Growers and spraying contractors need to treat small, steep or wet fields where a tractor sinks or crushes the crop. They need a crop-spraying quadcopter that flies mapped rows by itself, holds its height over the crop and watches for obstacles ahead. Farm-machinery dealers will sell it, 4,000 a year.

A crew of two takes it from field to field in a pickup. Between flights they change the tank and battery by hand, without tools. It works in rain, dust and its own drifting spray at 0 to 40 °C, and meets common crop chemicals.

It must take the dealer's stock battery: 48 V, 18 Ah, 6.5 kg, body 168 × 108 × 296 mm with a guide rib down each side, 177 mm over the two, hung by two side ledges 208 mm across, with a downward blade plug.

The maker is a metal and plastics shop. It can't lay up carbon composite, and its assemblers use hand tools only.

| Need | Target or limit |
|---|---|
| Liquid carried | 20 L (20 kg) |
| Electrical power at full load | 6 kW at 48 V |
| Flight at full load, 20% charge left | at least 5 min |
| Spray rate, total | at least 6 L/min |
| Droplet size, set in flight | 100 to 300 µm |
| Width sprayed in one pass | at least 4 m |
| Full thrust | at least 1.5 × loaded weight |
| Mass with battery, tank empty | 33 kg at most |
| Space with rotors turning | 2.5 × 2.5 m |
| Space in the pickup | 1.6 × 1.6 m |
| Hard landing, tank full | 2 × loaded weight |
| Works cost without battery | €3,500 |

## Design

I start from weight. My budget is 26.1 kg with the battery and an empty tank, so 46.1 kg full. Each rotor then holds up 46.1 × 9.81 / 4 = 113 N. I aim for 212 N of full thrust per rotor, for gusts and for a budget that may grow.

**Rotors that fit both the field and the pickup**

Power pushes the rotors up in size and the landing space holds them down. At 1,016 mm diameter a rotor sweeps 0.81 m², and the ideal hover power is 113^1.5 / √(2 × 1.225 × 0.81) = 0.85 kW each, 3.4 kW in all. With blade, motor and controller losses I expect about 5.8 kW. Power goes inversely with diameter, so 900 mm rotors would need 6.5 kW and break the limit. The front motors stand 1,206 mm apart and the rear ones 1,169 mm, with 1,188 mm from front to rear. The closest tips clear by 153 mm, and the whole sweep is 2.22 × 2.20 m.

A rigid two-blade propeller can't meet the transport limit. Turned along the aircraft it makes it 2.2 m long, turned across it 2.2 m wide, and no angle between brings both under 1.6 m. I could fold the arms, but that puts a joint where the bending is greatest. I hinge the blades instead, on 8 mm shoulder bolts 40 mm from the shaft. With both blades of each rotor swung inward, the aircraft measures about 1.39 × 1.36 m over its pods, and the arms stay whole.

**Arms that go round the tank**

Arms radiating from the middle would cross the place where I want liquid and battery. I start all four from root points 155 mm ahead of the middle. The front arms reach 730 mm; the rear ones reach 938 mm and pass on either side of the tank's lower part and the battery. The price is a longer rear arm.

With carbon ruled out, the arms are 6061-T6 tube, 40 × 2 mm. At full thrust the rear arm sees 212 N × 763 mm = 162 N·m at its socket's mouth. The section modulus is 2,160 mm³, so the stress is 75 MPa against a yield of about 240. I ignore the help of the collar that steadies each rear arm further out. Steel tube of this size would add 3.5 kg over the four arms.

Each arm is clamped in a pair of A380 die castings, 80 mm long, between two 3 mm plates of 7075. The upper and lower halves are one casting turned over, so one mould makes all eight; the cost aim asks for that. The plates are laser cut, and the rails and cross walls are cut and bent 5052.

**Motor and blade**

Hover needs about 0.85 / 0.7 = 1.2 kW at the shaft. At 2,100 rpm that is 5.5 N·m, and full thrust asks 5.5 × 212 / 113 = 10.3 N·m. A bought 83 × 30 mm stator gives 5.7 N·m continuously and 10.3 at peak, so it drives the propeller directly. Two 6902 bearings, 38 mm apart, carry the shaft, and a screwed retainer takes the lift. Base and bell are forged and turned from 6061. The motor mount is one A380 casting: it clamps the arm, carries the motor, and takes the controller's heat through a boss into walls that lie in the propeller's wash.

The blades are the hardest consequence of having no composite. Nylon takes up water and softens, so I choose 40% glass-filled PPS. The blade is up to 10 mm thick, too much for one sound shot, so a spar is moulded first and the blade over it. Eight moulded blades per aircraft also serve the cost aim.

**Liquid from tank to droplet**

A pressure nozzle sets droplet size by its orifice, which can't be changed in flight. A spinning disc sets it by speed. For a 58 mm disc at 16,000 rpm and water, 3.8/1,676 × √(0.07/(1,000 × 0.058)) gives about 80 µm; near 4,200 rpm it gives 300 µm. I put one acetal disc under each motor, where the rotor's wash spreads the spray.

One pump with a splitter would feed the short front hoses more than the long rear ones. Four peristaltic pumps give each disc its own dose, and inside them the chemical touches only tube and fittings. Each race is 46 mm across, with three rollers on a 9.6 × 6.4 mm tube. I estimate 2.6 mL a turn, so 700 rpm gives 1.8 L/min. The roller pins are pressed into round holes in the carrier but into radial slots in its end plate, so uneven shrinkage of the two mouldings doesn't fight the fit.

A flat-bottomed tank on the upper plate would be simpler, but it leaves liquid spread over its floor. Mine has a column, 176 × 101 mm, that passes down through the frame to 72 mm above the ground. A weighted strainer lies at its foot, where 1 mm of depth is only about 16 mL. The column also keeps some 4 L low. The tank is rotationally moulded HDPE with a 3 mm wall, which allows the column and a hollow handle in one piece. Its filler thread is turned on a separate ring and spin welded on.

The battery stands behind the tank, its ledges resting on two side rails, and its plug closes as it slides down. The liquid's centre is 41 mm ahead of the middle. If the empty aircraft balances at the middle, a full tank moves the balance by 20 × 41 / 46.1 = 18 mm, small against the 594 mm to the rotors.

**Lines, legs and the order of building**

Two 25 mm² leads run from the battery inside the rails to the power board. Power, signal and an 8 mm hose run inside each arm. They are threaded through the bare tube with their plugs on, and slit grommets go round them afterwards. The 12 V lead to the flight board has 8-way plugs and the spray board's 48 V lead 6-way ones, so they can't be swapped. Battery socket, radars, radio, antennas and small motors are bought.

The skids are 25 × 1.5 mm tube. The arms and pumps are built on the bench, the lower plate takes rails, pumps and skids, and the upper plate closes the sockets. Then the arms slide in. Boards, covers, pods and nose follow; propellers, tank and battery come last. An arm comes out again once its locating screw is removed, its socket bolts are loosened and its lines are undone; a rear arm also needs its collar's two screws out.

**Check against the brief**

Mass: met, under the limit of 33 kg. But adding up the pieces and wiring gives about 29.5 kg, not 26.1, because aluminium and filled PPS are heavy. I use 49.5 kg loaded from here on.

- Liquid: to be tested. I estimate 20.06 L, which leaves almost nothing for moulding shrinkage. The tank must be drawn larger before its mould is cut.
- Power: missed with a full tank. Even at the budget mass, hover and spraying draw 131 A, or 6.3 kW; at 49.5 kg it is nearer 7 kW until some liquid is gone. Before release the rotors must grow: at the same tip clearance the 2.5 m square has room for 1,170 mm, and 6.5 × 1,016 / 1,170 for hover plus 0.5 for spraying is 6.1 kW at 49.5 kg. Longer arms, larger blades and a stronger stator have to be worked out for that and add weight of their own, so other parts must lose enough to bring the whole to 49.5 × (5.5 / 5.64)^(2/3) = 48.7 kg, and a full-tank hover must prove it.
- Flight time: to be tested. 18 Ah × 0.8 at 145 A is 6.0 min.
- Thrust: to be tested on the moulded blades. Scaled from hover, 2,800 rpm gives 113 × (2,800/2,100)² = 201 N a rotor, a little under my aim; four make 804 N against 486 N, or 1.65. Full-tank hover takes 5.9 N·m, slightly over the motor's continuous rating, so the stronger stator must cover that too.
- Spray rate (7.2 L/min estimated), droplet size and width: to be tested.
- Space: met, 2.22 × 2.20 m turning against 2.5 × 2.5 m, and 1.39 × 1.36 m folded against 1.6 × 1.6 m. The larger rotors will take 1,170 + 153 + 1,170 = 2,493 mm each way, and about 1.51 × 1.50 m folded; the 7 mm left over when turning is to be checked on the built aircraft.
- Hard landing: the front feet stand nearer the balance point, so each front leg takes about 305 N. Times 186 mm at its knee that gives 92 MPa, or 147 MPa if the front two take it all, against a yield of about 240. The plain tube holds; its bolt holes, the castings and the joints are to be tested.
- Battery fit: not shown yet. As drawn, the ribs have 0.4 mm of play a side and each ledge rests on 3 mm of its rail. The tolerances of the bent sheet must be added up against that, and dealers' packs tried.
- Changing tank and battery without tools: met, each has a hand latch.
- Assembly with hand tools: open for the pressed shafts and bearings, the clinch nuts and the filler ring's spin weld. The shop must weld the ring by machine before assembly, and either press the other joints there too or provide hand presses.
- Row following, height holding and obstacle watch: to be tested.
- Weather, 0 to 40 °C and chemicals: to be tested. The boards are to be dip-coated, not potted, and the pods have open vents, which need baffles if spray reaches the controllers.
- Cost: not costed. Tube, sheet, shared castings and moulded blades serve it, but parts and labour must be priced against €3,500 at 4,000 a year.

Two more weak points are mine, and both must be put right before release. Blade flutter may start near 3,200 rpm by a cautious estimate, and near 2,600 if the plastic is soft, against 2,800 rpm at full speed; a whirl test must settle that before flight. Before that test the blade must be stiffened in twist, or weighted at its leading edge, until both figures, worked out again for the larger rotor, lie safely above its full speed, which adds some mass. And there is no wired emergency stop, only the battery's switch and a radio command. That switch lies among the rotors, so the pilot needs a guarded remote stop that cuts all four motors without the flight board. None of the changes I call for here is in the model yet: it still has the 1,016 mm rotors with their arms, motors and blades, and it lacks the larger tank, the mass savings, the blade's stiffening or weighting, and the remote stop.

design.py (build123d, millimetres) builds the pieces and their assembly, and ends with product, the parts list, where each made piece names the folder of its shop programs. Part 1 of 4:

FILE: design.py
"""20 L crop-spraying quadcopter. The nose points to -y; +x is the aircraft's left."""

from functools import cache
from math import cos, hypot, radians, sin, sqrt, tan

from build123d import *


# Arms: front right, front left, rear left, rear right. Stations run outward from the arm's root point.
ARM_Z, ROOT_X, ROOT_Y = 290, 20, -155
FRONT_ANGLE, FRONT_REACH, FRONT_START = 37, 730, 65
REAR_ANGLE, REAR_REACH, REAR_START = 53, 938, 95
ARM_D, ARM_WALL = 40, 2
ARM_END, PIN_X = -32, -58  # tube end and locating screws, from the motor axis
SOCKET_L, SOCKET_W, SOCKET_H, SOCKET_GAP = 80, 64, 27, 0.6
SOCKET_BOLTS = [(x, y) for x in (-30, 30) for y in (-26, 26)]
LOCK_X, SOCKET_PEGS, PEG_D = -24, [(0, 0), (24, 0)], 5  # the arm's locating screw, at its unstressed end; the pegs that set a socket on its plate
COLLAR_AT, COLLAR_W, COLLAR_BOLT, COLLAR_EAR = 231, 16, 25, 28
ANTENNA_AT, ANTENNA_BOLT, ANTENNA_SEAT = 399, 27, 37
STUD_D, STUD_L, STUD_INSERT_D = 8, 8, 9.7  # the antennas' hollow M8 studs
LEAD_AT, LEAD_HOLE, COAX_D = 340, 6, 1.13  # their leads enter the tube from the side, where bending leaves it unstressed
GROMMET_D, GROMMET_T, GROMMET_ROOT, GROMMET_TIP = ARM_D - 2 * ARM_WALL + 1, 6, 2, -70
GROMMET_HOLES = {"hose": (0, 9, 8), "power": (8, -5, 9.6), "signal": (-11, -1, 2.2), "gnss": (-10, 8, 1.4), "radio": (-5, -11, 1.4)}  # y, z, d
GROMMET_SLIT = 0.8  # from each hole to the rim, so that it goes round the threaded lines

# Motor pod, about the point where motor axis and arm axis cross; +x points outward
POD_PLAN = [(46, 0), (46, 51), (40, 56), (-28, 56), (-50, 30), (-50, 0)]
POD_TOP, POD_SEAM, POD_FLOOR, POD_WALL, POD_DECK, POD_DRAFT = 26, -18, -52, 2, 3, 1.5
SLEEVE_END, LUG_Z, SLIT_W, PIN_SEAT = -72, -27.5, 3, 25.4
POD_SCREWS = [(x, y) for x in (-26, 37) for y in (-52, 52)]
MOTOR_PCD = 50
MOTOR_SCREWS = [(MOTOR_PCD / 2 * cos(radians(a)), MOTOR_PCD / 2 * sin(radians(a))) for a in (45, 135, 225, 315)]
PHASE_X, PHASE_PITCH, PHASE_HOLE = 38, 8.8, 6.5
PHASE_HOLES = [(PHASE_X, k * PHASE_PITCH) for k in (-1, 0, 1)]
BOARD_T = 1.6
ESC_Z, ESC_PLAN = 18, [(-28, -34), (-18, -45), (39, -45), (39, -14), (30, -13), (30, 13), (39, 14), (39, 45), (-18, 45), (-28, 34)]
ESC_SCREWS = [(x, y) for x in (-17, 24) for y in (-37, 37)]
ESC_SUPPLY, ESC_PHASES = [(13, -27.4), (23.9, -27.4)], [(16, 14), (16, 0), (16, -14)]
GAP_PAD, PAD_GAP = (22, 44, 2), 1.5
CAP_L, CAP_SCREW_Y, CAP_Z, LAMP = 33, 36, 1, (56, 11)
CAP_WING, CAP_WING_L = 58, 19
LAMP_LEAD_Y, POD_DRAINS = -20, [(0, -30), (0, 30)]
PATCH, POD_PANEL = (47, 26, 0.3), [(-15.5, 41.5), (15.5, 41.5), (19, 53), (-19, 53)]

# Motor
MOTOR_D, BASE_TOP, BELL_RIM, BELL_TOP, BELL_ROOF = 96, 32, 33, 93, 87
BELL_BORE, RING_BORE, STATOR_D, STATOR_BORE, AIR_GAP = 93, 89.6, 83, 36, 0.5
STACK_Z, STACK_H, SLOTS, POLES = 46, 30, 36, 42
BEARING = (15, 28, 7)  # 6902
JOURNAL_D, HOUSING_D, SHAFT_PRESS = 15.01, 27.99, 0.04  # m5, M7, and the shaft's interference in the bell
LOWER_BEARING_Z, UPPER_BEARING_Z, SHAFT_SEAT, PILOT_D = 30, 68, 18, 22
VENTS, VENT_R, VENT_D = 36, 43.5, 3
SPACER_L, BEARING_PRELOAD = UPPER_BEARING_Z - LOWER_BEARING_Z - BEARING[2], 0.02  # the inner spacer is shorter by the preload
OUTER_SPACER, INNER_SPACER = (BEARING[1] - 0.1, 25, SPACER_L), (19, BEARING[0] + 0.1, SPACER_L - BEARING_PRELOAD)
INLET_ANGLES, INLET_R, INLET_W, INLET_H = range(45, 316, 30), 37, 8, 4  # slots under the base: cooling air in, water out

# Propeller
HUB_L, HUB_W, HUB_T, HUB_H, PIVOT_R, PIVOT_D, PIVOT_SINK = 110, 32, 6.5, 12, 40, 8, 3.7
HUB_SCREWS = [(x, y) for x in (-15, 15) for y in (-9, 9)]
ROOT_D, ROOT_T, WASHER_T, GATE_FLAT = 28, 10, 0.5, 13.9
BLADE_Z = BELL_TOP + HUB_H
BLADE = [  # span from the pivot, leading edge, chord, pitch angle, thickness, thickness at the edges, rise
    (8, 11, 22, 0, 9, 5, 0), (15, 11, 22, 0, 9.4, 5, 0), (32, 13, 27, 8, 9.6, 3.6, 0.4), (52, 19, 48, 16, 8.6, 1.6, 1), (74, 26, 70, 20, 7.6, 0.9, 1.7), (98, 28, 79, 20, 7, 0.9, 2.5),
    (135, 28, 78, 18, 6.3, 0.9, 3.7), (190, 26, 72, 15, 5.5, 0.9, 5.5), (260, 23, 63, 12.5, 4.6, 0.9, 8), (330, 19, 53, 10.5, 3.8, 0.9, 10.5), (390, 15, 43, 9, 3, 0.9, 12.5),
    (430, 11, 34, 8, 2.4, 0.9, 13.5), (455, 7, 25, 8, 1.9, 0.9, 13.5), (468, 1, 13, 8, 1.5, 0.9, 11.5)]
CAMBER = 0.044
SPAR = [(0.18, 0.82), (0.15, 0.8), (0.1, 0.76), (0.08, 0.73), (0.08, 0.71), (0.09, 0.68), (0.12, 0.6), (0.28, 0.38)]  # its edges as shares of the chord, from the second section on
SPAR_ROOT = [(-16, 5), (-9, 7), (-4, 11), (4, 11)]  # span, half width
ROTOR_ANGLES, ROTOR_HANDS = (-50, -28, 45, -36), (1, -1, 1, -1)  # 1: anticlockwise from above
FOLD = 121.5  # each way, until the blade meets the hub

# Atomiser
ATOM_D, ATOM_FLANGE, ATOM_FLOOR, ATOM_RIM, FEED_Z, HOSE_X = 36, 3.5, -101, -117, -110, -25
ATOM_SCREWS = [(x, y) for x in (-20, 20) for y in (-18, 18)]
ATOM_MOTOR_SCREWS = [(0, -9.5), (0, 9.5)]
FEED_REACH, FEED_THREAD, FEED_NUT_X = 7.35, 8, -14  # the elbow's M6 stem and its nut
DISC_D, DISC_Z, DISC_RIBS = 58, -125, 45

PLATE_T = 3
LOWER_TOP, UPPER_Z = ARM_Z - SOCKET_H, ARM_Z + SOCKET_H
LOWER_Z, UPPER_TOP = LOWER_TOP - PLATE_T, UPPER_Z + PLATE_T
NOTCH_X, NOTCH_Y, TRIM_T = 92.5, -27, 2  # the notch for the tank's column
NOTCH = [(NOTCH_X, 84), (NOTCH_X, -7), (77, NOTCH_Y), (36, NOTCH_Y), (26, NOTCH_Y + 2)]
SLIDE_X, SLIDE_Z, SLIDE_W, SLIDE_T, SLIDE_SCREW_Y = 52, (207, 327), 22, 4, -7  # the tank's front guides
LOWER_PLAN = [(52, -430), (58, -330), (100, -300), (166, -286), (157, -166), (134, -130), (136, -75), (196, 14), (134, 84), *NOTCH]
UPPER_PLAN = [(112, -301), (124, -272), (160, -220), (120, -160), (120, -85), (156, -34), (129, 4), (129, 84), *NOTCH]
WELL = (116, 84, -148)  # the cable well through both plates: width, length, y
MAIN_HOLE = (84, -132, 14)
RAIL_X, RAIL_T, RAIL_TOP, RAIL_FLANGE = 101, 4, 357, (16, 84, 129)
RAIL_PLAN = [(16, 250), (16, 247), (31, 219), (228, 240), (228, 290), (205, RAIL_TOP), (92, RAIL_TOP), (92, 250)]
RAIL_BOLTS = [(121, 35), (121, 75)]
SHEET_T = 2
MIDDLE_Y, REAR_Y, BULKHEAD_Z, BULKHEAD_LEG, BULKHEAD_T = 87.5, 210.5, (267, 340), 21, 3
BACK_Y = REAR_Y + BULKHEAD_T / 2
BULKHEAD_HOLE = 5.4  # takes an M4 clinch nut
BULKHEAD_BOLTS = [(y, z) for y in (MIDDLE_Y + 13, REAR_Y - 13) for z in (ARM_Z - 13, ARM_Z + 13, 331)]
BRACE_T, BRACE_FRONT, BRACE_TAIL = 3, 26, 109
CHIN_Y, CHIN_BOLTS, CHIN_SCREW = -306, [(-45, -319), (45, -319)], (70, -319)
STAY_W, STAY_T = 22, 2.5
TANK_PADS = [(110, 55), (-110, 55), (36, -63), (-36, -63)]

# Landing gear, left side: corners of the centre line
LEG_D, LEG_WALL, LEG_BEND, SKID_X, SKID_Z = 25, 1.5, 50, 232, 16.5
COUPLING_Y, FRONT_FOOT_Y, REAR_FOOT_Y = -92, -172, 245
FRONT_LEG = [(146, -270, LOWER_Z), (194, -354, 116), (SKID_X, -280, SKID_Z), (SKID_X, COUPLING_Y - 1, SKID_Z)]
REAR_LEG = [(162, 258, 201), (SKID_X, 398, SKID_Z), (SKID_X, REAR_FOOT_Y + 1, SKID_Z)]
LEG_SOCKET_D, LEG_BORE, FRONT_SOCKET_L, LEG_GRIP, LEG_BOLTS = 32, 25.1, 80, 62, (12, 40)  # bolts: from the socket's mouth
FRONT_FLANGE = [(134, -168), (155, -168), (165, -262), (163, -288), (132, -290), (104, -264), (104, -250), (134, -208)]
FRONT_FLANGE_T, FRONT_FLANGE_SCREW = 6.5, (139, -180)
GUSSET_T, GUSSET_BOLTS = 5, [(128, 274), (134, 310), (128, 346)]
GUSSET = [(12, -5), (52, 25), (122, 61), (156, 61), (156, 156), (106, 156), (-8, 11)]  # ahead of and above the rear socket's mouth
FOOT_L, COUPLING_L, SLEEVE_SCREW = 96, 48, 14

# Nose
CROWN = [(-215, 436, 428, 377), (-260, 430, 422, 366), (-305, 419, 410, 355), (-350, 405, 394, 344), (-395, 386, 372, 331), (-440, 360, 343, 313), (-485, 327, 312, 290)]  # y; z at the middle, seam and crease
SEAM_X, SEAM_Y, SEAM_FLARE, CREASE_X = 92, -255, 0.15, 160
NOSE_WALL, SKIN_T, SKIN_GAP, NOSE_REAR = 2, 2, 0.4, -304
BELLY_Z, BELLY_SLOPE = 204, 4
FLANKS = [  # three corners of each facet, left side
    [(157, -300, 355), (155, -365, 340), (163, -300, 302)],
    [(163, -300, 302), (160, -365, 298), (157, -300, 258)],
    [(157, -300, 258), (152, -360, 255), (116, -300, 207)]]
KEEL = [[(0, -375, 209), (100, -375, 209), (0, -462, 231)], [(124, -388, 223), (88, -458, 250), (72, -458, 231)], [(0, -479, 326), (84, -479, 326), (0, -461, 232)]]
EYES = [[(156, -367, 340), (86, -477, 325), (160, -365, 298)], [(160, -365, 298), (88, -470, 291), (124, -392, 224)]]
EYE_RIM, EYE_DEPTH = [(153, 334), (118, 343), (89, 320), (89, 256), (121, 229), (149, 259), (156, 298)], 2  # shallow for an even wall
PUPIL_AT, PUPIL = (127, 268), (11, 16)
RADAR_Y, RADAR_Z, RADAR_W, RADAR_H, RADAR_TILT = -440, 279, 122, 70, 15
NOSE_SCREW, CLINCH_D = (70, 304), 4.2
HOOD_SCREWS = [(x, y) for x in (-62, 62) for y in (-320, -410)]
CHEEK_SCREWS = [(128, -318), (134, -372)]

# Electronics
POWER_BOARD, POWER_Y, POWER_SCREWS = (192, 80), -248, [(x, y) for x in (-88, 0, 88) for y in (-34, 4)]
BAY, BAY_Y, BAY_SEAL, BAY_FEET, BAY_EARS = (210, 196, 47), -198, 3, 2, [(x, y) for x in (-111, 111) for y in (-85, 50)]
SPRAY_BOARD, SPRAY_Y, SPRAY_SCREWS = (100, 92), -247, [(x, y) for x in (-45, 45) for y in (-40, 20)]
BELLY_BOX, BELLY_EARS = (112, 106, 40), [(x, y) for x in (-62, 62) for y in (-35, 44)]
FLIGHT_BOARD, FLIGHT_Y, FLIGHT_SCREWS = (70, 56), -366, [(x, y) for x in (-30, 30) for y in (-23, 23)]
FLIGHT_BOX, FLIGHT_EARS, DAMPER_H, SPACER_H = (80, 66, 44), [(x, y) for x in (-46, 46) for y in (-22, 22)], 10, 8
RADIO, RADIO_Y, RADIO_SCREWS = (76, 50, 22), -268, [(-28, -268), (28, -268)]
RADAR_SCREWS, RADAR_FOOT = [(x, z) for x in (-40, 40) for z in (280, 302)], [(-36, -420), (36, -420)]
ARM_PLUGS, PUMP_PLUGS = (-45, 45, 15, -15), (-27, 27, 40, -40)  # x of each arm's plug on the power board, and of its pump's on the spray board
BELLY_NOTCHES, FLIGHT_NOTCHES = [(0, BELLY_BOX[1] / 2, 96, 22)], [(0, FLIGHT_BOX[1] / 2, 50, 38), (0, -FLIGHT_BOX[1] / 2, 18, 38)]  # for cables: x, y, width, height
RADIO_PORTS, RADIO_PORT_Z, TERMINAL_Y = (8, 24), 10, 26
TERMINAL_PINS, TERMINAL_PIN_D, TERMINAL_H = [(2.54 * i, 2.54 * j) for i in range(-2, 3) for j in range(-2, 3)], 1.5, 7  # REDCUBE press-fit M6, 250 A without end
LID_WALL, EAR_T, CLIP_AXIS, MAIN_LEAD_D = 1.8, 3, 5.8, 9
TERRAIN, TERRAIN_SCREWS = (104, 98, 26), [(-36, 0), (36, 0)]

# Pumps, about the shaft at the bracket's underside
PUMP_XS, PUMP_Y, PUMP_Z = (-27, 27, 81, -81), -97, 164
PUMP_HANDS = [-1 if x > 0 else 1 for x in PUMP_XS]  # 1: anticlockwise from above; the left pumps are plumbed as mirror images, and turn the other way
RACE_D, PUMP_H, PUMP_BACK, TUBE_Z, TUBE_D, TUBE_BORE = 46, 27, 32, -14, 9.6, 6.4
PORT_X = (RACE_D - TUBE_D) / 2
ROLLER_D, ROLLER_H, ROLLER_R, DRIVE_SQUARE = 13.6, 14, 13.8, 6
CARRIER_T, PIN_SINK, PORT_NECK, PORT_COLLAR = 3.6, 2.7, 7.6, 1.5
ROLLERS, ROLLER_START, PIN_GRIP, PIN_SLOT_L = 3, 30, 3.95, 4.3  # the pins are pressed into holes of the carrier and between the flanks of radial slots in its plate
PUMP_SCREWS, HOUSING_SCREWS = [(-21, -20), (21, -20), (0, 27)], [(-9, 21), (9, 21)]
NEEDLE_D, NEEDLE_H = 8, 8  # HK0408
CRADLE_X, CRADLE_BOLTS = 111, [(x, y) for x in (-125, 125) for y in (-116, -92)]
OUTLET_Y, MANIFOLD_Z, VALVE_Y = -54, 193, -39
SUCTION_D, SUCTION_WALL, SUCTION_Z, PUSH_IN = 12, 2, (203, 274), 20
CLIP_PLACES = [(RAIL_X, 195, 246), (RAIL_X, 110, 243), (RAIL_X, 30, 240), (CRADLE_X - SHEET_T / 2, -75, 235)]
OUTLET_RISE, FEED_RISE, ATOM_MOTOR_H = 16, 8, 32

# Tank and battery
TANK_WALL, TANK_SEAT, TANK_TOP, TANK_REAR = 3, 330, 510, 80
TANK_DECK, LEDGE_Y, LEDGE_Z = 490, 88.5, 442
COLUMN = (88, -22, 74)  # half width, front, bottom
TANK_FACETS = {  # three corners of each facet, left side
    "underside": [(0, 0, TANK_SEAT), (100, 0, TANK_SEAT + 1), (0, 50, TANK_SEAT)],
    "overhang": [(0, -78, TANK_SEAT), (150, -76, TANK_SEAT + 1), (0, -215, 392)],
    "prow": [(0, -251, 400), (0, -251, 440), (90, -249, 400)],
    "bow": [(88, -249, 400), (88, -249, 440), (190, -192, 400)],
    "brow": [(0, -142, TANK_DECK), (150, -124, TANK_DECK), (0, -251, 441)],
    "deck": [(0, 0, TANK_DECK), (100, 0, TANK_DECK - 1), (0, 50, TANK_DECK)],
    "back": [(0, TANK_REAR, 400), (100, TANK_REAR - 1, 400), (0, TANK_REAR, 440)],
    "side": [(212, 0, 400), (230, -150, 400), (212, 0, 440)],
    "bilge": [(212, 0, 352), (212, 50, 352), (190, 0, TANK_SEAT)],
    "quarter": [(198, 26, 400), (198, 26, 440), (144, TANK_REAR, 400)],
    "shoulder": [(212, 0, 456), (222, -150, 456), (166, 0, 486)],
    "top": [(0, 0, TANK_TOP), (100, 0, TANK_TOP - 1), (0, 50, TANK_TOP)],
    "dome_side": [(58, 0, 470), (58, 50, 470), (38, 0, TANK_TOP)],
    "dome_back": [(0, TANK_REAR - 3, 400), (100, TANK_REAR - 5, 400), (0, TANK_REAR - 3, 440)],
    "dome_front": [(0, -10, 400), (100, -7, 400), (0, -10, 440)],
    "dome_floor": [(0, 0, 410), (50, 0, 410), (0, 50, 410)],
    "column_side": [(COLUMN[0], 0, 100), (COLUMN[0], 50, 100), (COLUMN[0], 0, 300)],
    "column_front": [(0, COLUMN[1], 100), (100, COLUMN[1] + 2, 100), (0, COLUMN[1], 300)],
    "column_back": [(0, TANK_REAR - 1, 100), (100, TANK_REAR - 3, 100), (0, TANK_REAR - 1, 300)],
    "sump": [(0, 0, COLUMN[2] - 2), (100, 0, COLUMN[2]), (0, 50, COLUMN[2] - 2)],
    "grip_side": [(191, 0, 400), (191, 50, 400), (191, 0, 440)],
    "grip_front": [(0, 0, 400), (50, 0, 400), (0, 0, 440)],
    "grip_back": [(0, LEDGE_Y, 400), (100, LEDGE_Y - 1, 400), (0, LEDGE_Y, 440)],
    "grip_floor": [(0, 0, 377), (100, 0, 379), (0, 50, 377)],
    "grip_top": [(0, 0, LEDGE_Z), (100, 0, LEDGE_Z - 2), (0, 50, LEDGE_Z)]}
HANDLE, HANDLE_D = [(8, 495), (-2, 536), (-118, 538), (-172, 455)], 20  # over the full tank's centre, with 36 of room for the fingers
NECK_AT, NECK_D, NECK_H, NECK_BORE, CAP_DEPTH = (-112, 28), 80, 22, 68, 18
BREATHER_Y, BREATHER_D, BREATHER_HOLE = 45, 56, 16
DIP_D, DIP_BORE, DIP_BEND, BARB_D, BARB_L = 10, 7, 35, 7.3, 14
BUSH_HOLE, VALVE_D, BUSH_SQUEEZE = 22, 16, 0.3
SPOUT_D, SPOUT_TOP, NECK_PITCH, CAP_BORE, RUN_OUT = 86, TANK_DECK + 2, 4, 75.7, 6
SPIGOT_D, SPIGOT_L = SPOUT_D - 2 * TANK_WALL - 0.8, 2
GASKET_D, GASKET_BORE, GASKET_SEAT = CAP_BORE + 0.6, 64, 2.5
BATTERY_Y, BATTERY, BATTERY_Z, PLUG_Z = 150, (168, 108, 296), 88, 345
BATTERY_PLAY, GUIDE_T, GUIDE_SCREWS = 0.7, 4, [(10, -30), (10, 30)]  # play: under its plug and under the latch
RIB_X, RIB_W, BLADE_XS = 88.5, 60, (-16, 16)
SOCKET_SCREWS, LATCH_SCREWS = [(-20, 320), (20, 320)], [(-7, 320), (7, 320)]


# ---------------------------------------------------------------- sketches and features

X, Y, Z = Vector(1, 0, 0), Vector(0, 1, 0), Vector(0, 0, 1)
CUT, KEEP = Mode.SUBTRACT, Mode.INTERSECT


def level(z):
    return Plane.XY.offset(z)


def both_sides(half):
    return half + [(-x, y) for x, y in reversed(half)]


def polygon(points, plane=Plane.XY, r=0):
    anticlockwise = sum(a[0] * b[1] - a[1] * b[0] for a, b in zip(points, points[1:] + points[:1])) > 0
    with BuildSketch(plane) as sketch:
        Polygon(*(points if anticlockwise else points[::-1]), align=None)
        if r:
            fillet(sketch.vertices(), r)
    return sketch.sketch


def oblong(w, h, r=0, plane=Plane.XY, at=(0, 0)):
    return polygon([(at[0] + i * w / 2, at[1] + j * h / 2) for i, j in ((-1, -1), (1, -1), (1, 1), (-1, 1))], plane, r)


def disc(d, plane=Plane.XY, bore=0):
    with BuildSketch(plane) as sketch:
        Circle(d / 2)
        if bore:
            Circle(bore / 2, mode=CUT)
    return sketch.sketch


def hexagon(flats, z):
    return polygon([(flats / sqrt(3) * cos(radians(a)), flats / sqrt(3) * sin(radians(a))) for a in range(0, 360, 60)], level(z))


def round_about(r, count, start=0):
    return [(r * cos(radians(start + k * 360 / count)), r * sin(radians(start + k * 360 / count))) for k in range(count)]


def folded_section(points, t, plane):
    """Sheet of thickness t along a centre line, bent with an inside radius of t."""
    with BuildSketch(plane) as sketch:
        with BuildLine() as line:
            FilletPolyline(*points, radius=1.5 * t)
        across = (line.wire() % 0).cross(Z) * t / 2
        sweep(Edge.make_line(line.wire() @ 0 - across, line.wire() @ 0 + across), line.wire())
    return sketch.sketch


def turned(profile, mode=Mode.ADD):
    """Revolves a half section (radius, z) about the z axis."""
    revolve(polygon(profile, Plane.XZ), Axis.Z, mode=mode)


def taper_pin(at, along, d, length, draft=0):
    plane, tip = Plane(Vector(at), z_dir=along), d / 2 - length * tan(radians(draft))
    return Solid.make_cone(d / 2, tip, length, plane) if draft else Solid.make_cylinder(d / 2, length, plane)


def rod(at, along, d, length, draft=0, mode=Mode.ADD):
    """A round feature that starts with diameter d and narrows by its draft."""
    add(taper_pin(at, along, d, length, draft), mode=mode)


def posts(points, d, z0, z1, draft=0, mode=Mode.ADD):
    add([taper_pin((x, y, z0), Z if z1 > z0 else -Z, d, abs(z1 - z0), draft) for x, y in points], mode=mode)


def holes(points, d, z0, z1, draft=0):
    posts(points, d, z0, z1, draft, CUT)


def block(w, h, z0, z1, r=0, at=(0, 0), draft=0, mode=Mode.ADD, plane=Plane.XY):
    """A rounded rectangle from z0 to z1 that narrows by its draft."""
    less = abs(z1 - z0) * tan(radians(draft))
    if draft:
        loft([oblong(w, h, r, plane.offset(z0), at), oblong(w - 2 * less, h - 2 * less, r and max(r - less, 0.4), plane.offset(z1), at)], ruled=True, mode=mode)
    else:
        extrude(oblong(w, h, r, plane.offset(z0), at), z1 - z0, plane.z_dir, mode=mode)


def drilled(table):
    """Holes from a table of (mouth, direction, diameter, depth); a fifth entry marks a tapped one."""
    add([taper_pin(Vector(at) - along, along, d, depth + 1) for at, along, d, depth, *_ in table], mode=CUT)


def pipe(points, d, bend, bore=0, mode=Mode.ADD):
    with BuildLine(mode=Mode.PRIVATE) as line:
        FilletPolyline(*points, radius=bend)
    sweep(disc(d, Plane(Vector(points[0]), z_dir=Vector(points[1]) - Vector(points[0])), bore), line.wire(), mode=mode)


def facet_planes(triples, inside):
    """Outward planes through three corners each, with their mirror images across x = 0."""
    planes = []
    for triple in triples:
        a, b, c = map(Vector, triple)
        n = (b - a).cross(c - a).normalized()
        n = n if n.dot(a - Vector(inside)) > 0 else -n
        planes += [Plane(a, z_dir=n)] + [Plane((-a.X, a.Y, a.Z), z_dir=(-n.X, n.Y, n.Z))] * (abs(n.X) > 1e-6)
    return planes


def inset(planes, depth):
    return [plane.offset(-depth) for plane in planes]


def faceted(planes, r=0):
    """The body behind all planes, with its edges rounded."""
    with BuildPart() as body:
        Box(1400, 1400, 1400)
        for plane in inset(planes, r):
            split(bisect_by=plane, keep=Keep.BOTTOM)
        if r:
            offset(amount=r, kind=Kind.ARC)
    return body.part


def mirrored(part, plane):
    with BuildPart() as other:
        add(mirror(part, plane, mode=Mode.PRIVATE))
    return other.part


def facing(at, way):
    """A place whose z axis points the given way."""
    return Plane(Vector(at), z_dir=way).location


ARM_NAMES = ("front right", "front left", "rear left", "rear right")
HEADINGS = (180 + FRONT_ANGLE, -FRONT_ANGLE, REAR_ANGLE, 180 - REAR_ANGLE)
REACHES, STARTS = (FRONT_REACH,) * 2 + (REAR_REACH,) * 2, (FRONT_START,) * 2 + (REAR_START,) * 2
ARMS = [Pos(side * ROOT_X, ROOT_Y, ARM_Z) * Rot(0, 0, heading) for side, heading in zip((-1, 1, 1, -1), HEADINGS)]
PODS = [arm * Pos(reach, 0, 0) for arm, reach in zip(ARMS, REACHES)]
ROTORS = [pod * Rot(0, 0, angle - heading) for pod, angle, heading in zip(PODS, ROTOR_ANGLES, HEADINGS)]
SOCKETS = [arm * Pos(start + SOCKET_L / 2, 0, 0) for arm, start in zip(ARMS, STARTS)]
COLLARS = [arm * Pos(COLLAR_AT, 0, 0) for arm in ARMS[2:]]
MASTS = [arm * Pos(ANTENNA_AT, 0, 0) for arm in ARMS[2:]]
PUMPS = [Pos(x, PUMP_Y, PUMP_Z) for x in PUMP_XS]
FLIP = Rot(180, 0, 0)


def point(place, x=0, y=0, z=0):
    return (place * Pos(x, y, z)).position


def way(place, x=0, y=0, z=0):
    return point(place, x, y, z) - place.position


def shifted(points, dy):
    return [(x, y + dy) for x, y in points]


FRAME_BOLTS = [tuple(point(socket, x, y))[:2] for socket in SOCKETS for x, y in SOCKET_BOLTS]
PEG_HOLES, LOCK_SCREWS = ([tuple(point(socket, *at))[:2] for socket in SOCKETS for at in places] for places in (SOCKET_PEGS, [(LOCK_X, 0)]))
COLLAR_BOLTS = [tuple(point(collar, 0, y))[:2] for collar in COLLARS for y in (-COLLAR_BOLT, COLLAR_BOLT)]


# ---------------------------------------------------------------- nose and canopy

NOSE_MIDDLE = (0, -350, 290)
BELLY = Plane((0, NOSE_REAR, BELLY_Z), z_dir=(0, -sin(radians(BELLY_SLOPE)), -cos(radians(BELLY_SLOPE))))
FLANK_PLANES, KEEL_PLANES, EYE_PLANES = (facet_planes(facets, NOSE_MIDDLE) for facets in (FLANKS, KEEL, EYES))


def across(y):
    """The plane of x and z at y; it faces forward."""
    return Plane.XZ.offset(-y)


def seam_x(y):
    return SEAM_X + SEAM_FLARE * (SEAM_Y - y)


@cache
def crown(depth):
    """All that lies deeper than depth under the canopy's top."""
    sections = []
    for k, (y, middle, seam, crease) in enumerate(CROWN):
        a, b = CROWN[max(k - 1, 0)], CROWN[min(k + 1, len(CROWN) - 1)]
        fall, x = (a[1] - b[1]) / (a[0] - b[0]), seam_x(y)
        slope = (seam - crease) / (CREASE_X - x)
        down, side_down = depth * hypot(1, fall), depth * sqrt(1 + fall**2 + slope**2)
        inner, outer = (x - depth / 3, seam - down), (CREASE_X + 12, crease - 15 * slope - side_down)
        belly = ((inner[0] + outer[0]) / 2 + 1.5, (inner[1] + outer[1]) / 2 + 2)
        with BuildSketch(across(y)) as section:
            with BuildLine():
                ThreePointArc((-inner[0], inner[1]), (0, middle - down), inner)
                for s in (-1, 1):
                    ThreePointArc(*[(s * u, v) for u, v in (inner, belly, outer)])
                Polyline(outer, (outer[0], 180), (-outer[0], 180), (-outer[0], outer[1]))
            make_face()
        sections.append(section.sketch)
    with BuildPart() as body:
        loft(sections)
    return body.part


@cache
def on_crown(x, y):
    """The point of the canopy's top over x, y and its normal."""
    return max(crown(0).find_intersection_points(Axis((x, y, 0), Z)), key=lambda hit: hit[0].Z)


def on_belly(x, y):
    return Vector(x, y, BELLY_Z + (NOSE_REAR - y) * tan(radians(BELLY_SLOPE)))


def skin_holes(points, d, depth=0):
    return [(on_crown(x, y)[0] - on_crown(x, y)[1] * depth, -on_crown(x, y)[1], d, 5) for x, y in points]


CANOPY_SCREWS = HOOD_SCREWS + both_sides(CHEEK_SCREWS)
CHIN_SCREWS = [on_belly(x, y) for x, y in both_sides([CHIN_SCREW])]


def nose_holes():
    return skin_holes(CANOPY_SCREWS, 4, SKIN_T + SKIN_GAP) + [(at, -BELLY.z_dir, 3.4, 5) for at in CHIN_SCREWS]


@cache
def nose_room():
    with BuildPart() as room:
        add(faceted(inset(FLANK_PLANES + KEEL_PLANES + [BELLY] + inset(EYE_PLANES, EYE_DEPTH), NOSE_WALL) + [Plane((0, NOSE_REAR + 5, 0), z_dir=Y)]))
        add(crown(SKIN_T + SKIN_GAP + NOSE_WALL), mode=KEEP)
        block(156, 80, -RADAR_Y - NOSE_WALL, 490, 6, (0, RADAR_Z), -1.5, CUT, Plane.XZ)
        for at, normal in (on_crown(x, y) for x, y in CANOPY_SCREWS):  # bosses for the inserts, ramped toward the nose
            seat = Plane(at - normal * SKIN_T, x_dir=Y - normal * normal.Y, z_dir=-normal)
            loft([oblong(8, 8, 3, seat.offset(4)), oblong(21, 15, 5, seat.offset(1.8), (-5.5, 0))], ruled=True, mode=CUT)
    return room.solids().sort_by(SortBy.VOLUME)[-1]


@cache
def nose_moulding():
    with BuildPart() as eye:
        extrude(polygon(EYE_RIM, across(-355)), 130, -Y, taper=-0.7)
        add(faceted(inset(EYE_PLANES, EYE_DEPTH)), mode=CUT)
    with BuildPart() as pupil:  # the round blank in each eye
        with BuildSketch(across(-355)):
            with Locations(PUPIL_AT):
                Ellipse(*PUPIL)
        extrude(amount=130)
        add(faceted(inset(EYE_PLANES, EYE_DEPTH + 0.6)), mode=CUT)
    with BuildPart() as nose:
        add(faceted(FLANK_PLANES + KEEL_PLANES + EYE_PLANES + [BELLY, Plane((0, NOSE_REAR, 0), z_dir=Y)]))
        add(crown(SKIN_T + SKIN_GAP), mode=KEEP)
        for recess in (eye.part, pupil.part):
            add([recess, mirrored(recess, Plane.YZ)], mode=CUT)
        add(nose_room(), mode=CUT)
        block(156 - 2 * NOSE_WALL, 80 - 2 * NOSE_WALL, -RADAR_Y, 490, 4, (0, RADAR_Z), -1.5, CUT, Plane.XZ)  # the radar's recess
        block(RADAR_W - 4, RADAR_H - 4, -RADAR_Y - 4, 1 - RADAR_Y, 5, (0, RADAR_Z), mode=CUT, plane=Plane.XZ)
        for side in (-1, 1):
            rod((side * NOSE_SCREW[0], RADAR_Y - 1, NOSE_SCREW[1]), Y, 3.4, 5, mode=CUT)
            for z in (266, 275, 284):  # air inlets
                block(10, 3.5, -RADAR_Y - 4, 1 - RADAR_Y, 1.5, (side * 68, z), mode=CUT, plane=Plane.XZ)
    return nose.part


def make_nose_shell():
    with BuildPart() as nose:
        add(nose_moulding())
        drilled(nose_holes())
    return nose.part


@cache
def hood_moulding():
    with BuildPart() as hood:
        extrude(polygon(both_sides([(85, -479), (seam_x(-428) - 1, -428), (SEAM_X - 1, SEAM_Y)]), level(290), 3), 160, Z)
        add(crown(0), mode=KEEP)
        add(crown(SKIN_T), mode=CUT)
    return hood.part


def make_hood():
    with BuildPart() as hood:
        add(hood_moulding())
        drilled(skin_holes(HOOD_SCREWS, 3.4))
    return hood.part


CHEEK_PLAN = [(150, -222), (SEAM_X + 0.2, SEAM_Y), (seam_x(-425) + 0.2, -425), (170, -346), (170, -222)]


@cache
def cheek_body(depth):
    """All that lies deeper than depth under the left cheek."""
    with BuildPart() as body:
        add(faceted(inset(FLANK_PLANES, depth - SKIN_T - 0.1)))
        add(crown(depth), mode=KEEP)
    return body.part


@cache
def cheek_moulding():
    with BuildPart() as cheek:
        extrude(polygon([(-226, 440), (-226, 368), (-286, 355), (-312, 302), (-318, 258), (-356, 221), (-383, 225), (-355, 257), (-362, 298), (-362, 334), (-430, 334), (-430, 440)], Plane.YZ.offset(80)), 95, X)
        extrude(polygon(CHEEK_PLAN, level(200)), 250, Z, mode=KEEP)
        add(cheek_body(0), mode=KEEP)
        add(cheek_body(SKIN_T), mode=CUT)
    return cheek.part


@cache
def make_left_cheek():
    with BuildPart() as cheek:
        add(cheek_moulding())
        drilled(skin_holes(CHEEK_SCREWS, 3.4))
    return cheek.part


def make_right_cheek():
    return mirrored(make_left_cheek(), Plane.YZ)


def make_front_radar():
    face = Plane((0, -472, RADAR_Z), z_dir=(0, -cos(radians(RADAR_TILT)), sin(radians(RADAR_TILT))))
    with BuildPart() as radar:
        block(RADAR_W - 6, RADAR_H - 6, -RADAR_Y - NOSE_WALL, 495, 6, (0, RADAR_Z), plane=Plane.XZ)
        split(bisect_by=face, keep=Keep.BOTTOM)
        fillet(radar.faces().sort_by(Axis.Y)[0].edges(), 3)
        drilled([((x, RADAR_Y + NOSE_WALL, z), -Y, 3, 9) for x, z in RADAR_SCREWS])
    return radar.part


# ---------------------------------------------------------------- tank and battery

def tank_planes(names, inside=(0, 20, 430)):
    return facet_planes([TANK_FACETS[name] for name in names.split()], inside)


@cache
def tank_body(depth):
    """The tank's outside, or what lies depth inside it."""
    with BuildPart() as handle:
        pipe([(0, y, z) for y, z in HANDLE], HANDLE_D - 2 * depth, 18)
    dome = faceted(inset(tank_planes("top dome_side dome_back dome_front dome_floor"), depth), 8 - depth)
    sump = faceted(inset(tank_planes("column_side column_front column_back sump dome_floor", (0, 20, 200)), depth), 20 - depth)
    grips = faceted(inset(tank_planes("grip_side grip_front grip_back grip_floor grip_top"), depth), 6 - depth)
    neck = taper_pin((*NECK_AT, SPOUT_TOP + depth), -Z, SPOUT_D - 2 * depth, 30)
    with BuildPart() as body:
        add(faceted(inset(tank_planes("underside overhang prow bow brow deck back side bilge quarter shoulder"), depth), 16 - depth))
        for feature in (dome, sump, grips, handle.part, neck):
            add(feature)
            fillet(sorted(body.edges(Select.NEW), key=lambda edge: [round(v, 2) for v in edge.center()]), 2 + depth)
    return body.part


TANK_HOLES = [((0, VALVE_Y, TANK_SEAT), Z, BUSH_HOLE, 11), ((0, BREATHER_Y, TANK_TOP), -Z, BREATHER_HOLE, 10)]


def make_tank():  # rotationally moulded for an even wall
    with BuildPart() as tank:
        add(tank_body(0))
        add(tank_body(TANK_WALL), mode=CUT)
        drilled(TANK_HOLES)
    return tank.part


NECK = [(CAP_BORE / 2 - 0.4, NECK_H), (CAP_BORE / 2 - 0.4, NECK_H - 1.5), (NECK_D / 2, NECK_H - 4), (NECK_D / 2, 2.5), (SPOUT_D / 2, 2.5)]


def make_neck_ring():
    """Its foot is spin welded on the milled rim of the spout, in which a spigot centres it."""
    with BuildPart() as neck:
        turned(NECK + [(SPOUT_D / 2, 0), (SPIGOT_D / 2, 0), (SPIGOT_D / 2, -SPIGOT_L), (NECK_BORE / 2, -SPIGOT_L), (NECK_BORE / 2, NECK_H)])
    return neck.part


def cap_moulding():
    """z = 0 is the underside of its roof."""
    with BuildPart() as cap:
        turned([(0, 0), (37.5, 0), (37.7, -CAP_DEPTH), (42.8, -CAP_DEPTH), (42.5, 0), (40.3, 2.5), (0, 2.5)])
        posts(round_about(42.2, 24), 3, -CAP_DEPTH, 0, 1.5)  # grip ribs
    return cap.part


def make_filler_cap():
    with BuildPart() as cap:
        add(cap_moulding())
        holes([(0, 0)], CAP_BORE, 0, -CAP_DEPTH)
        holes([(0, 0)], NECK_D, -GASKET_SEAT, -CAP_DEPTH)
    return cap.part


def make_cap_gasket():
    with BuildPart() as gasket:
        extrude(disc(GASKET_D, bore=GASKET_BORE), 2)
    return gasket.part


def make_vent_valve():
    r, stem = BREATHER_D / 2, BREATHER_HOLE / 2
    with BuildPart() as vent:
        turned([(stem - 1.5, -6), (stem - 0.5, -6), (stem + 0.6, -TANK_WALL - 0.2), (stem, -TANK_WALL - 0.2), (stem, 0), (r, 0), (r, 19), (r - 4, 24), (0, 24), (0, 20), (stem - 1.5, 20)])
        holes(round_about(r + 1, 12), 5, 4, 24)  # flutes
    return vent.part


def make_tank_bush():
    """Seals the valve in the tank's floor, and lets it float into its socket."""
    bore, r = VALVE_D / 2 - BUSH_SQUEEZE, BUSH_HOLE / 2 + BUSH_SQUEEZE
    with BuildPart() as bush:
        turned([(bore, -2), (14, -2), (14, 0), (r, 0), (r, TANK_WALL + 0.2), (r + 1, TANK_WALL + 0.4), (r - 1, 6), (bore, 6)])
    return bush.part


def barb(z):
    r = BARB_D / 2
    return [(r, z), (r, z + 7), (r + 0.4, z + 7), (r - 0.2, z + BARB_L), (r - 0.9, z + BARB_L), (r - 0.9, z - 2)]


def make_tank_valve():
    r = VALVE_D / 2
    with BuildPart() as valve:
        turned([(4, -24), (5, -24), (6, -22), (6, -5), (11.5, -5), (11.5, -2), (r, -2), (r, 6), (r + 0.8, 6), (r - 0.5, 12), *barb(12), (4, 8)])
    return valve.part


DIP_HOSE = [(0, VALVE_Y + y, z) for y, z in ((0, TANK_SEAT + 12), (0, TANK_SEAT + 65), (2 * DIP_BEND + 2, TANK_SEAT + 65), (2 * DIP_BEND + 2, COLUMN[2] + 18))]


def make_dip_hose():
    """Long enough to be pushed on its valve outside the tank, and to draw the strainer out through the filler."""
    with BuildPart() as tube:
        pipe(DIP_HOSE, DIP_D, DIP_BEND, DIP_BORE)
    return tube.part


def make_strainer():
    with BuildPart() as strainer:
        turned([(11, -14), (13, -14), (13, -4), (8, 0), *barb(0), (11, -8)])
    return strainer.part


def make_tank_socket():
    seat = SUCTION_Z[1] - UPPER_TOP
    with BuildPart() as socket:
        posts([(0, 0)], 18, seat - PUSH_IN, 0)
        block(40, 20, 0, 3, 8)
        turned([(0, seat - PUSH_IN), (SUCTION_D / 2, seat - PUSH_IN), (SUCTION_D / 2, seat), (4, seat), (4, -17), (6.05, -17), (6.05, 0), (8, 3), (0, 3)], CUT)
        holes([(-15, 0), (15, 0)], 3.4, 0, 3)
    return socket.part


def tank_guide_moulding():
    """y = 0 lies on the edges of both plates; the column slides on its face, clear of where its wall bulges."""
    foot, top = SLIDE_Z
    with BuildPart() as guide:
        extrude(polygon([(0, foot), (1.5, foot), (SLIDE_T, foot + 5), (SLIDE_T, top - 9), (1, top), (0, top)], Plane.YZ), SLIDE_W, both=True)
        block(SLIDE_W, top - foot, 0, -SLIDE_T, at=(0, (foot + top) / 2), draft=2, mode=KEEP, plane=Plane.XZ)
        for x in (-7, 7):
            for z0, z1 in ((foot + 3, LOWER_Z - 0.3), (LOWER_TOP + 0.3, UPPER_Z - 0.3)):
                block(2.6, z1 - z0, 0, 8, at=(x, (z0 + z1) / 2), draft=1, plane=Plane.XZ)
        block(12, 3, 0, 12, at=(0, UPPER_TOP + 1.5), draft=0.5, plane=Plane.XZ)  # lug
    return guide.part


SLIDE_HOLES = [((0, SLIDE_SCREW_Y, UPPER_TOP + 3), -Z, 3.4, 4.5)]


def make_tank_guide():
    with BuildPart() as guide:
        add(tank_guide_moulding())
        drilled(SLIDE_HOLES)
    return guide.part


TANK_LATCH_Y, TANK_LATCH_T, TANK_LATCH_ROOT = MIDDLE_Y + BULKHEAD_T / 2, 3, 372


def make_tank_latch():
    """Lies on z = 0, the middle bulkhead's back; y is the height. Four skids guide the tank's back, and the leaf hooks over its ledge."""
    hook, reach, root, screw_z = LEDGE_Z + 0.7, TANK_LATCH_Y - TANK_REAR - 1.2, TANK_LATCH_ROOT, SOCKET_SCREWS[0][1]
    outline = both_sides([(28, screw_z - 9), (28, 328), (65, 328), (65, root), (15, root), (15, hook + 28)])
    with BuildPart() as latch:
        extrude(polygon(outline, r=4), TANK_LATCH_T)
        for x in (-60, -48, 48, 60):
            loft([oblong(2.8, 29, 0, level(0), (x, root - 16)), oblong(2.4, 15, 0, level(-reach), (x, root - 21))], ruled=True)
        for x in (-11, -3.7, 3.7, 11):
            loft([oblong(2.8, 18, 0, level(0), (x, hook + 9)), oblong(2.4, 1.6, 0, level(1.2 - reach), (x, hook + 0.9))], ruled=True)
        holes(SOCKET_SCREWS, 4.5, 0, TANK_LATCH_T)
    return latch.part


def make_battery():
    w, deep, h = BATTERY
    top = BATTERY_Z + h
    with BuildPart() as bumper:
        block(26, 20, BATTERY_Z, BATTERY_Z + 32, 8)
        chamfer(bumper.faces().sort_by(Axis.Z)[0].edges(), 5)
    with BuildPart() as battery:
        block(w, deep, BATTERY_Z + 4, top, 10, (0, BATTERY_Y))
        chamfer(battery.faces().filter_by(Axis.Z).edges(), 5)
        loft([oblong(2 * x, width, 2.5, level(z), (0, BATTERY_Y)) for x, width, z in ((w / 2 - 2, RIB_W - 20, BATTERY_Z + 6), (RIB_X, RIB_W, BATTERY_Z + 40), (RIB_X, RIB_W, top - 12))], ruled=True)  # pointed ribs that run in the guides
        block(2 * (RAIL_X + RAIL_T - 1), 50, RAIL_TOP, RAIL_TOP + 10, 4, (0, BATTERY_Y))  # ledges that rest on the rails
        with Locations(*[(side * (w / 2 - 12), BATTERY_Y + y) for side in (-1, 1) for y in (-45, 45)]):
            add(bumper.part)
        for side in (-1, 1):
            for y in (-17, 17):
                block(3, 4, BATTERY_Z + 20, RAIL_TOP - 6, at=(side * RIB_X, BATTERY_Y + y), mode=CUT)  # flutes
        block(130, 20, top, top + 26, 6, (0, BATTERY_Y))  # handle
        block(110, 72, top - 20, top + 17, 6, (0, BATTERY_Y), mode=CUT)  # well for the fingers
        block(120, 11, top, top + 16, 4, (0, BATTERY_Y + 43))  # switch and gauge
        block(60, 40, PLUG_Z, PLUG_Z + 30, 4, (0, BACK_Y + 9.5))  # plug
        for x in BLADE_XS:
            loft([oblong(t, width, 0, level(PLUG_Z - z), (x, BACK_Y + 15)) for t, width, z in ((3, 16, 0), (3, 16, 11), (1, 13, 14))], ruled=True)
    return battery.part


def make_battery_socket():
    with BuildPart() as socket:
        block(60, 30, PLUG_Z - 34, PLUG_Z - BATTERY_PLAY, 3, (0, BACK_Y + 15))
        for x in BLADE_XS:  # a funnel leads each blade in between its sprung contacts
            loft([oblong(t, width, 0, level(PLUG_Z - z), (x, BACK_Y + 15)) for t, width, z in ((8, 22, BATTERY_PLAY), (4, 18, 5), (3.1, 18, 7), (3.1, 18, 15))], ruled=True, mode=CUT)
        drilled([((x, BACK_Y, z), Y, 4, 10) for x, z in SOCKET_SCREWS] + [((x, BACK_Y + 30, z), -Y, 3, 8) for x, z in LATCH_SCREWS])
    return socket.part

def make_battery_latch():
    """A leaf that lies on z = 0, the socket's back; x runs across, y up from its screws, and its hook points to -z."""
    hook = PLUG_Z + 30 + BATTERY_PLAY - LATCH_SCREWS[0][1]
    with BuildPart() as latch:
        block(26, hook + 26, 0, 2.5, 4, (0, hook / 2 + 6))
        extrude(polygon([(hook, 0), (hook + 0.05, -2.8), (hook + 1, -2.8), (hook + 9, 0)], Plane.YZ), 9, both=True)
        holes([(x, 0) for x, _ in LATCH_SCREWS], 3.4, 0, 3)
    return latch.part


GUIDE_Z = GUSSET_BOLTS[1][1]


def make_battery_guide():
    """z = 0 lies on the rail; x runs aft and y up."""
    lips = [(GUIDE_T, [(0.3, -44), (3.9, -44), (3.9, 45), (2.9, 45), (0.3, 34)]), (15.4, [(0.5, -41), (3.7, -41), (3.7, 32), (2.9, 32), (0.5, 22)])]
    with BuildPart() as guide:
        block(74, 92, 0, GUIDE_T, 4, draft=1)
        for side in (-1, 1):  # lips, pointed and ramped into a funnel
            loft([polygon([(side * (RIB_W / 2 + u), v) for u, v in lip], level(z)) for z, lip in lips], ruled=True)
        loft([oblong(3.6, 90, 1, level(GUIDE_T)), oblong(3, 68, 1, level(RAIL_X - RIB_X - 0.4), (0, -8))], ruled=True)  # the runner that centres the pack
        holes([(y - BATTERY_Y, z - GUIDE_Z) for y, z in GUSSET_BOLTS], 11, 0, GUIDE_T, -1)  # round the gusset's nuts
        holes(GUIDE_SCREWS, 4.5, 0, GUIDE_T, -1)
    return guide.part


# ---------------------------------------------------------------- landing gear

FRONT_WAY = (Vector(FRONT_LEG[1]) - Vector(FRONT_LEG[0])).normalized()
REAR_WAY = (Vector(REAR_LEG[1]) - Vector(REAR_LEG[0])).normalized()
FRONT_SEAT = Plane(FRONT_LEG[0], x_dir=Y - FRONT_WAY * FRONT_WAY.Y, z_dir=FRONT_WAY)  # z runs down the leg
REAR_SEAT = Plane(REAR_LEG[0], x_dir=-REAR_WAY, z_dir=REAR_WAY.cross(Z))  # x runs up the leg, z outward
FRONT_PATH = [Vector(FRONT_LEG[0]) + FRONT_WAY * (FRONT_SOCKET_L - LEG_GRIP), *map(Vector, FRONT_LEG[1:])]
REAR_PATH = [Vector(REAR_LEG[0]) - REAR_WAY * LEG_GRIP, *map(Vector, REAR_LEG[1:])]
FRONT_CROSS = [(Vector(FRONT_LEG[0]) + FRONT_WAY * (FRONT_SOCKET_L - s), FRONT_SEAT.y_dir) for s in LEG_BOLTS]
REAR_CROSS = [(Vector(REAR_LEG[0]) - REAR_WAY * s, REAR_SEAT.z_dir) for s in LEG_BOLTS]
RAIL_FACE = Plane.YZ.offset(RAIL_X + RAIL_T)


def skid_holes(*stations):
    return [((SKID_X, y, SKID_Z + LEG_D / 2), -Z, 2.8, 5) for y in stations]


def cross_holes(bolts, d):
    return [(at + along * d / 2, -along, 5.2, d + 3) for at, along in bolts]


def seen_from(seat, table):
    return [(seat.to_local_coords(Vector(at)), way(seat.location.inverse(), *along), *rest) for at, along, *rest in table]


FRONT_LEG_HOLES = cross_holes(FRONT_CROSS, LEG_D) + skid_holes(COUPLING_Y - SLEEVE_SCREW, FRONT_FOOT_Y - SLEEVE_SCREW, FRONT_FOOT_Y + SLEEVE_SCREW)
REAR_LEG_HOLES = cross_holes(REAR_CROSS, LEG_D) + skid_holes(REAR_FOOT_Y + SLEEVE_SCREW)
RUNNER_HOLES = skid_holes(COUPLING_Y + SLEEVE_SCREW, REAR_FOOT_Y - SLEEVE_SCREW)
BRACKET_BOLTS = FRAME_BOLTS[6:8]
FRONT_BRACKET_HOLES = [((0, 0, FRONT_SOCKET_L), -Z, LEG_BORE, FRONT_SOCKET_L + 20)] + seen_from(
    FRONT_SEAT, cross_holes(FRONT_CROSS, LEG_SOCKET_D + 2) + [((x, y, LOWER_Z), -Z, 5, 11, "tap") for x, y in [*BRACKET_BOLTS, FRONT_FLANGE_SCREW]])
REAR_BRACKET_HOLES = seen_from(REAR_SEAT, cross_holes(REAR_CROSS, LEG_SOCKET_D + 2) + [((RAIL_X + RAIL_T, y, z), X, 5.5, 8) for y, z in GUSSET_BOLTS])


@cache
def make_left_front_leg():
    with BuildPart() as leg:
        pipe(FRONT_PATH, LEG_D, LEG_BEND, LEG_D - 2 * LEG_WALL)
        drilled(FRONT_LEG_HOLES)
    return leg.part


def make_right_front_leg():
    return mirrored(make_left_front_leg(), Plane.YZ)


@cache
def make_left_rear_leg():
    with BuildPart() as leg:
        pipe(REAR_PATH, LEG_D, LEG_BEND, LEG_D - 2 * LEG_WALL)
        drilled(REAR_LEG_HOLES)
    return leg.part


def make_right_rear_leg():
    return mirrored(make_left_rear_leg(), Plane.YZ)


def make_runner():
    with BuildPart() as runner:
        extrude(disc(LEG_D, Plane((SKID_X, COUPLING_Y, SKID_Z), z_dir=Y), LEG_D - 2 * LEG_WALL), REAR_FOOT_Y - COUPLING_Y)
        drilled(RUNNER_HOLES)
    return runner.part


SLEEVE_HOLES = [((0, SKID_Z, z), -Y, 3.8, 7) for z in (-SLEEVE_SCREW, SLEEVE_SCREW)]


def sleeve_moulding(length):
    """A sleeve along z with a raised band; inside and outside are drafted from its middle."""
    end, bore = length / 2, LEG_D / 2 + 0.05
    half = [(SKID_Z, 0), (SKID_Z - 0.2, 20), (15.1, 22), (15.1 - (end - 22) / 80, end), (bore + end / 100, end), (bore, 0)]
    with BuildPart() as sleeve:
        turned(half + [(r, -z) for r, z in half[-2:0:-1]])
    return sleeve.part


def make_skid_foot():
    with BuildPart() as foot:
        add(sleeve_moulding(FOOT_L))
        drilled(SLEEVE_HOLES)
    return foot.part


def make_skid_coupling():
    with BuildPart() as coupling:
        add(sleeve_moulding(COUPLING_L))
        drilled(SLEEVE_HOLES)
    return coupling.part


def in_seat(seat, plane):
    return Plane(seat.location.inverse() * plane.location)


@cache
def front_bracket_casting():
    plate = in_seat(FRONT_SEAT, level(LOWER_Z))
    corners = [FRONT_SEAT.to_local_coords(Vector(x, y, LOWER_Z)) for x, y in FRONT_FLANGE]
    tail = FRONT_SEAT.to_local_coords(Vector(FRONT_LEG[0][0], FRONT_FLANGE[0][1] - 4, LOWER_Z))
    with BuildPart() as flange:
        extrude(polygon([(c.X, c.Y) for c in corners], level(-60), 6), 95, Z, taper=1)
        split(bisect_by=plate.offset(-FRONT_FLANGE_T), keep=Keep.TOP)
    with BuildPart() as web:
        extrude(polygon([(0, -20), (tail.X, tail.Z - 2), (tail.X - 1, tail.Z + 7), (28, 42), (13, FRONT_SOCKET_L - 2), (0, FRONT_SOCKET_L - 2)], Plane.XZ), 15, both=True)
        extrude(polygon([(2.6, -60), (10, -60), (8, FRONT_SOCKET_L), (4.6, FRONT_SOCKET_L)], Plane.YZ), 120, X, mode=KEEP)
    with BuildPart() as bracket:
        posts([(0, 0)], LEG_SOCKET_D - 1, FRONT_SOCKET_L, -20, -0.8)
        add([flange.part, web.part])
        split(bisect_by=plate, keep=Keep.BOTTOM)
        holes([(0, 0)], LEG_D - 2, 35, FRONT_SOCKET_L + 1, -1)
        holes([(0, 0)], LEG_D - 2, 35, -15, -1)
    return bracket.part


@cache
def make_left_front_bracket():
    with BuildPart() as bracket:
        add(front_bracket_casting())
        drilled(FRONT_BRACKET_HOLES)
    return bracket.part


def make_right_front_bracket():
    return mirrored(make_left_front_bracket(), Plane.XZ)


@cache
def rear_bracket_casting():
    rail = in_seat(REAR_SEAT, RAIL_FACE)
    ahead = Vector(-REAR_WAY.X, -REAR_WAY.Y, 0).normalized()
    corners = [REAR_SEAT.to_local_coords(REAR_SEAT.origin + ahead * u + Z * v) for u, v in GUSSET]
    with BuildPart() as bracket:
        extrude(polygon([(c.X, c.Y) for c in corners], r=4), 32, Z, taper=2)
        add(faceted([Plane((0, 0, GUSSET_T), z_dir=-Z), Plane(rail.offset(GUSSET_T).origin, z_dir=-rail.z_dir)]), mode=CUT)
        split(bisect_by=rail, keep=Keep.TOP)
        revolve(polygon([(0, 0), (0, LEG_SOCKET_D / 2), (LEG_GRIP + 4, LEG_SOCKET_D / 2), (LEG_GRIP + 12.5, 2), (LEG_GRIP + 12.7, 0)]), Axis.X)
        for z in (-1, 1):
            posts([(s, 0) for s in LEG_BOLTS], 11, z * (LEG_SOCKET_D / 2 + 0.5), z * 8, -5)  # seats for the cross bolts
        revolve(polygon([(0, 0), (0, LEG_D / 2 - 0.3), (LEG_GRIP + 1, LEG_D / 2 - 1.4), (LEG_GRIP + 7.7, 0)]), Axis.X, mode=CUT)
    return bracket.part


@cache
def make_left_rear_bracket():
    with BuildPart() as bracket:
        add(rear_bracket_casting())
        revolve(polygon([(0, 0), (0, LEG_BORE / 2), (LEG_GRIP + 1, LEG_BORE / 2), (LEG_GRIP + 8.5, 0)]), Axis.X, mode=CUT)
        drilled(REAR_BRACKET_HOLES)
    return bracket.part


def make_right_rear_bracket():
    return mirrored(make_left_rear_bracket(), Plane.XZ)


# ---------------------------------------------------------------- arms

def arm_holes(start, reach):
    """Along x from the arm's root point: the locating screws of socket and mount, and the antennas' leads."""
    r, up = ARM_D / 2, 1 if reach == REAR_REACH else -1
    table = [((start + SOCKET_L / 2 + LOCK_X, 0, up * r), -Z * up, 5.2, 5)] + [((reach + PIN_X, s * r, 0), -Y * s, 5.2, 5) for s in (-1, 1)]
    return table + [((LEAD_AT, -r, 0), Y, LEAD_HOLE, 6)] * (reach == REAR_REACH)


def arm_tube(start, reach):
    with BuildPart() as tube:
        extrude(disc(ARM_D, Plane.YZ.offset(start), ARM_D - 2 * ARM_WALL), reach + ARM_END - start)
        drilled(arm_holes(start, reach))
    return tube.part


def make_front_arm():
    return arm_tube(FRONT_START, FRONT_REACH)


def make_rear_arm():
    return arm_tube(REAR_START, REAR_REACH)


SOCKET_HOLES = [((LOCK_X, 0, SOCKET_H), -Z, 5, 8, "tap")]


def socket_casting():
    """The upper half, about the arm's axis; the lower one is the same, turned over."""
    with BuildPart() as pockets:
        for side in (-1, 1):
            block(46, 27, SOCKET_H, 4, 3, (0, side * 15.5), 2)
            for x in (-31.5, 31.5):
                block(11, 17, SOCKET_H, 4, 3, (x, side * 10.5), 2)
        rod((-SOCKET_L, 0, 0), X, ARM_D + 5, 2 * SOCKET_L, mode=CUT)
        holes([(LOCK_X, 0)], 11, SOCKET_H, 15, -2)
        holes(SOCKET_PEGS, 7, SOCKET_H, 15, -2)
    with BuildPart() as socket:
        block(SOCKET_L, SOCKET_W, SOCKET_GAP, SOCKET_H, 5, draft=1)
        rod((-SOCKET_L, 0, 0), X, ARM_D, 2 * SOCKET_L, mode=CUT)
        add(pockets.part, mode=CUT)
        posts(SOCKET_PEGS, PEG_D, SOCKET_H, SOCKET_H + 2.5, 5)
        rod((SOCKET_L / 2, 0, 0), -X, ARM_D + 2, 2, 30, CUT)  # lead-in
        holes(SOCKET_BOLTS, 5.5, SOCKET_H, 0, -1.5)
    return socket.part


def make_arm_socket():
    with BuildPart() as socket:
        add(socket_casting())
        drilled(SOCKET_HOLES)
    return socket.part


GROMMET_SLITS = [(Vector(y, z), Vector(y, z).normalized() * (GROMMET_D / 2 + 1)) for y, z, _ in GROMMET_HOLES.values()]


def make_arm_grommet():
    with BuildPart() as grommet:
        extrude(disc(GROMMET_D), GROMMET_T)
        for y, z, d in GROMMET_HOLES.values():
            holes([(y, z)], d, 0, GROMMET_T)
        for a, b in GROMMET_SLITS:
            block((b - a).length, GROMMET_SLIT, 0, GROMMET_T, mode=CUT, plane=Plane((a + b) / 2, x_dir=b - a, z_dir=Z))
    return grommet.part


COLLAR_HOLES = [((0, y, -SOCKET_H), Z, 4, 8, "tap") for y in (-COLLAR_BOLT, COLLAR_BOLT)] + [((0, 7, COLLAR_EAR), -Y, 4.5, 6.5), ((0, -7, COLLAR_EAR), Y, 4, 6.5, "tap")]


def collar_casting():
    half = COLLAR_W / 2
    with BuildPart() as collar:
        rod((0, 0, 0), X, ARM_D + 7, half, 1)
        for side in (-1, 1):  # feet
            foot = [(COLLAR_BOLT + 5, -SOCKET_H), (COLLAR_BOLT + 5, -21), (23, -21), (17.5, -13), (14, -16), (19, -23), (20, -SOCKET_H)]
            extrude(polygon([(side * y, z) for y, z in foot], Plane.YZ), half, X, taper=0.7)
        block(14, 14, 0, half, 2, (0, COLLAR_EAR - 2), 0.6, plane=Plane.YZ)  # ears
        rod((0, 0, 0), X, ARM_D, half, -0.8, CUT)
        block(3, 24, 0, half, 0, (0, COLLAR_EAR), -1, CUT, Plane.YZ)
        mirror(about=Plane.YZ)
    return collar.part


def make_arm_collar():
    with BuildPart() as collar:
        add(collar_casting())
        drilled(COLLAR_HOLES)
    return collar.part


ANTENNA_HOLES = [((0, 0, ANTENNA_SEAT), -Z, STUD_INSERT_D, 22)]  # seat of the M8 heat-set insert
